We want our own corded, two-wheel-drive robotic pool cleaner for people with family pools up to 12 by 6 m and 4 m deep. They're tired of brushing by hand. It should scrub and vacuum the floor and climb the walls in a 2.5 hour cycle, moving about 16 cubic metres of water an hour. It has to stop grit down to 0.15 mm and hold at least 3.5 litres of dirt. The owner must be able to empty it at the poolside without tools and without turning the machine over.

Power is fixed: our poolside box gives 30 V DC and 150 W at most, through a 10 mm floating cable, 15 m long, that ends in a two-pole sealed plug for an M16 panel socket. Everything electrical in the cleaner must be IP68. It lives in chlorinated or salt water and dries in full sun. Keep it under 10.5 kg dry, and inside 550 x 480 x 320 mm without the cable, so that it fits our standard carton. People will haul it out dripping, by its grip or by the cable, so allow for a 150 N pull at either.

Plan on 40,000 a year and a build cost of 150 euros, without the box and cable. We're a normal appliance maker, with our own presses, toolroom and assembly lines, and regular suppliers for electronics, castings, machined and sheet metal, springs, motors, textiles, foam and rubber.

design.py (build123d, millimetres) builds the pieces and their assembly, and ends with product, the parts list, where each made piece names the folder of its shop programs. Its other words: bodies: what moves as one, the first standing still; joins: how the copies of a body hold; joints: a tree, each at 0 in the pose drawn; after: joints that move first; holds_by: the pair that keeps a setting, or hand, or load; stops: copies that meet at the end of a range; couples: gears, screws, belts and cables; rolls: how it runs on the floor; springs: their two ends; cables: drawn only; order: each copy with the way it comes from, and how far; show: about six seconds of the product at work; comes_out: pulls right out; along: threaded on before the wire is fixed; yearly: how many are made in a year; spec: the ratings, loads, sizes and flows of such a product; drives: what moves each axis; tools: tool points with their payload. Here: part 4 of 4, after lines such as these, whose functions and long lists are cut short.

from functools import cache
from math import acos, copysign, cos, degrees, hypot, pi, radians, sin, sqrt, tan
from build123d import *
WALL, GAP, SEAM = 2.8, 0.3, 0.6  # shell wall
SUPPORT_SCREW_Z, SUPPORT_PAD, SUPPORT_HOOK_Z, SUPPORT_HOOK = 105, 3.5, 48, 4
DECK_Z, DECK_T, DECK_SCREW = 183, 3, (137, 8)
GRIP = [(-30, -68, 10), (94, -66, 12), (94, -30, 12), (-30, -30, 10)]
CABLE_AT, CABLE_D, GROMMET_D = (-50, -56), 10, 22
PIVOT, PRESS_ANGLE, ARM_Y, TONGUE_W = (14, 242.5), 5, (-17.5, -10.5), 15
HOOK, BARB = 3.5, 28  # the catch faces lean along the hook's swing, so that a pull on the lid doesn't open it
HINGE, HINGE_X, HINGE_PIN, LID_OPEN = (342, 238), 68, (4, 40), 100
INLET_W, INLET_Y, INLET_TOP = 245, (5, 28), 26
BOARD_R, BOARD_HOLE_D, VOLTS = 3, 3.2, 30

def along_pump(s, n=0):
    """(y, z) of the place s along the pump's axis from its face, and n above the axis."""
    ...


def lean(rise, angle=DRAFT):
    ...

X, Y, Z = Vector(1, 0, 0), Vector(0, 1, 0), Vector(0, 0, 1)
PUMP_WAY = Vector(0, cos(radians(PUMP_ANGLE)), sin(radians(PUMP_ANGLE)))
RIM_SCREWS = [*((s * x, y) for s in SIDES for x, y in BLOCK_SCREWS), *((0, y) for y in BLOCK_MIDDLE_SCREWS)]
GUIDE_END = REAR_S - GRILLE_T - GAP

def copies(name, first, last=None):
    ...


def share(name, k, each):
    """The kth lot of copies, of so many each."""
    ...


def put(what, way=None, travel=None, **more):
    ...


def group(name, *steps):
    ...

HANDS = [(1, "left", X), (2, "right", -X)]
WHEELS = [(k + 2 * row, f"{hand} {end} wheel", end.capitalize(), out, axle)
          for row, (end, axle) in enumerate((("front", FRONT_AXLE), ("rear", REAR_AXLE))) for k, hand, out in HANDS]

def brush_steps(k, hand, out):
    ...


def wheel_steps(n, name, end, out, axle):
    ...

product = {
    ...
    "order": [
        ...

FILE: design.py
        group("motor block", put("Upper housing-1"),
              *[step for k, hand, out in HANDS for step in (
                  put(f"@{hand} gearbox", path=[list(out * -3.3), [0, 0, -60]]), put(f"Shelf screw-{k}", -Z, 40))],
              put("Cable socket-1", path=[[22, 0, -0.4], [0, 0, -50]]), put("Socket nut-1", (-1, 0, lean(1)), 25),
              put(["Pump motor-1", "Pump rotor-1"], path=[list(PUMP_WAY * -36), [0, 0, -110]]),
              group("carrier", put("Seal carrier-1"), put("Carrier O-ring-1", -PUMP_WAY, 10), put("Pump seal-1", PUMP_WAY, 15)),
              put("@carrier", PUMP_WAY, 45), put(copies("Screw O-ring", 1, 4), PUMP_WAY, 20),
              put(copies("Pump screw", 1, 4), PUMP_WAY, 25), put("@tray", -Z, 40),
              put(copies("Housing screw", 1, len(RIM_SCREWS)), -Z, 25),
              # The tray's ribs back the gearboxes while the shafts, clocked by their outer flats, are pressed in; O-ring and lip are packed with silicone grease
              *[put(f"Output {piece}-{k}", out, 45) for k, _, out in HANDS for piece in ("shaft", "O-ring", "seal")]),
        put("Chassis-1"), put("@motor block", -Z, 220), put(copies("Block screw", 1, 2), X, 40), put(copies("Block screw", 3, 4), -X, 40),
        *[put(f"Float-{k}", out, 30) for k, _, out in HANDS],
        *[brush_steps(*hand) for hand in HANDS],
        group("roller", put("Brush support-1"), put("Brush pin-1", X, 30), *[put(f"@{hand} brush", out, 20) for _, hand, out in HANDS]),
        group("nose", put("Brush housing-1"), put("Grip deck-1", Z, 20), put(copies("Grip screw", 1, 2), -Z, 150)),
        put("@nose", -Y, 60), *[put(f"Brush housing screw-{k}", out, 30) for k, _, out in HANDS], put(copies("Deck screw", 1, 2), Z, 50),
        # The cable comes with its grommet and plug on it, and is laid in from the front and the side: it is threaded through nothing
        put("Cable grommet-1", -Y, 45), put("Cable plug-1", path=[[-12, 0, lean(12)], [0, 0, -90]]), put("Cable clamp-1", -X, 20), put(copies("Clamp screw", 1, 2), -X, 25),
        put("Front shell-1", -Y, 150), *[put(f"Front shell screw-{k}", out, 25) for k, _, out in HANDS],
        group("base", put("Base plate-1"), put("Inlet lip-1", -Z, 15), put(copies("Drain flap", 1, 2), -Z, 15), put(copies("Flap screw", 1, 4), -Z, 20)),
        put("@base", -Z, 80), put(copies("Base screw", 1, 6), -Z, 45),
        put("@roller", path=[[0, 0, -SUPPORT_HOOK - GAP], [0, -110, 0]]), put("Support screw-1", -Y, 90),
        put("Rear cover-1", PUMP_WAY, 60), *[put(f"Cover mount screw-{k}", out, 30) for k, _, out in HANDS],
        # The meshes are laid into the moulds, and their frames are moulded over them
        group("canister", put("Filter canister-1"), put("Floor mesh-1", Z, 120), *[put(f"Side mesh-{k}", path=[list(out * -3), [0, 0, 120]]) for k, _, out in HANDS]),
        group("filter top", put("Filter support-1"), put("Top mesh-1", Z, 10), put("Check flap-1", -Z, 30), put(copies("Check flap screw", 1, 4), -Z, 70),
              put("Filter handle-1", Z, 10), put(copies("Handle screw", 1, 2), Z, 45)),
        group("filter", put("@canister"), put("@filter top", Z, 60)), put("@filter", Z, 230),
        group("lid", put("Lid-1"), put(copies("Float", 3, 4), -Z, 70), put("Lid button-1", -Z, 80), put("Latch spring-1", -Z, 70),
              put("Latch holder-1", -Z, 80), put(copies("Latch screw", 1, 2), -Z, 70)),
        # The lid goes on with its button held down
        put("@lid", path=[[0, HOOK + 0.3, 0], [0, 0, 90]]), *[put(f"Hinge pin-{k}", out, 140) for k, _, out in HANDS],
        *[step for k, hand, out in HANDS for step in (
            put(f"{hand.capitalize()} side panel-1", out, 50), put(share("Rear cover screw", k, 2), out, 50),
            group(f"{hand} guard", put(f"Gear guard-{k}"), put(share("Pinion bush", k, 2), out, 20)), put(f"@{hand} guard", out, 25),
            put([f"Stub axle-{k}", f"Stub axle-{k + 2}"], out, 30), put([*share("Axle screw", k, 3), *share("Axle screw", k + 2, 3)], out, 65),
            put([f"Drive pinion-{k}", f"Brush pinion-{k}"], out, 80))],
        *[step for wheel_of in WHEELS for step in wheel_steps(*wheel_of)],
        put("Flow guide-1", PUMP_WAY, 140), put(copies("Guide screw", 1, 2), PUMP_WAY, 150), put("Propeller-1", PUMP_WAY, 135), put("Propeller screw-1", PUMP_WAY, 125),
        put("Outlet grille-1", PUMP_WAY, 20), put(copies("Grille screw", 1, 2), PUMP_WAY, 25),
    ],
    "show": [
        {"move": {"roll": 450, "pump": 5400}, "seconds": 3, "steady": True},
        {"move": {"button": PRESS_ANGLE}, "seconds": 0.3},
        {"move": {"lid": LID_OPEN}, "seconds": 1},
        {"move": {"filter": 160, "button": 0}, "seconds": 1},
    ],
    "spec": {
        "size": [430, 480, 270], "grams": 9500, "volts": VOLTS, "watts": 150,
        "ip": 68,  # of the motor block; the rest floods
        "flows": [{"of": "water", "bar": 0.05, "in": [0, sum(INLET_Y) / 2, INLET_TOP - 5], "out": [20, *along_pump(GUIDE_END - 10)]}],  # 16 m3 an hour
        "loads": [{"on": "Grip deck-1", "newtons": 150, "way": [0, 0, 1], "at": [x, y, DECK_Z]}  # lifted out wet by the grip or by the cable, estimated
                  for x, y in ((30, GRIP[2][1]), (CABLE_AT[0] - GROMMET_D / 2 - 2, CABLE_AT[1]))],
    },
}
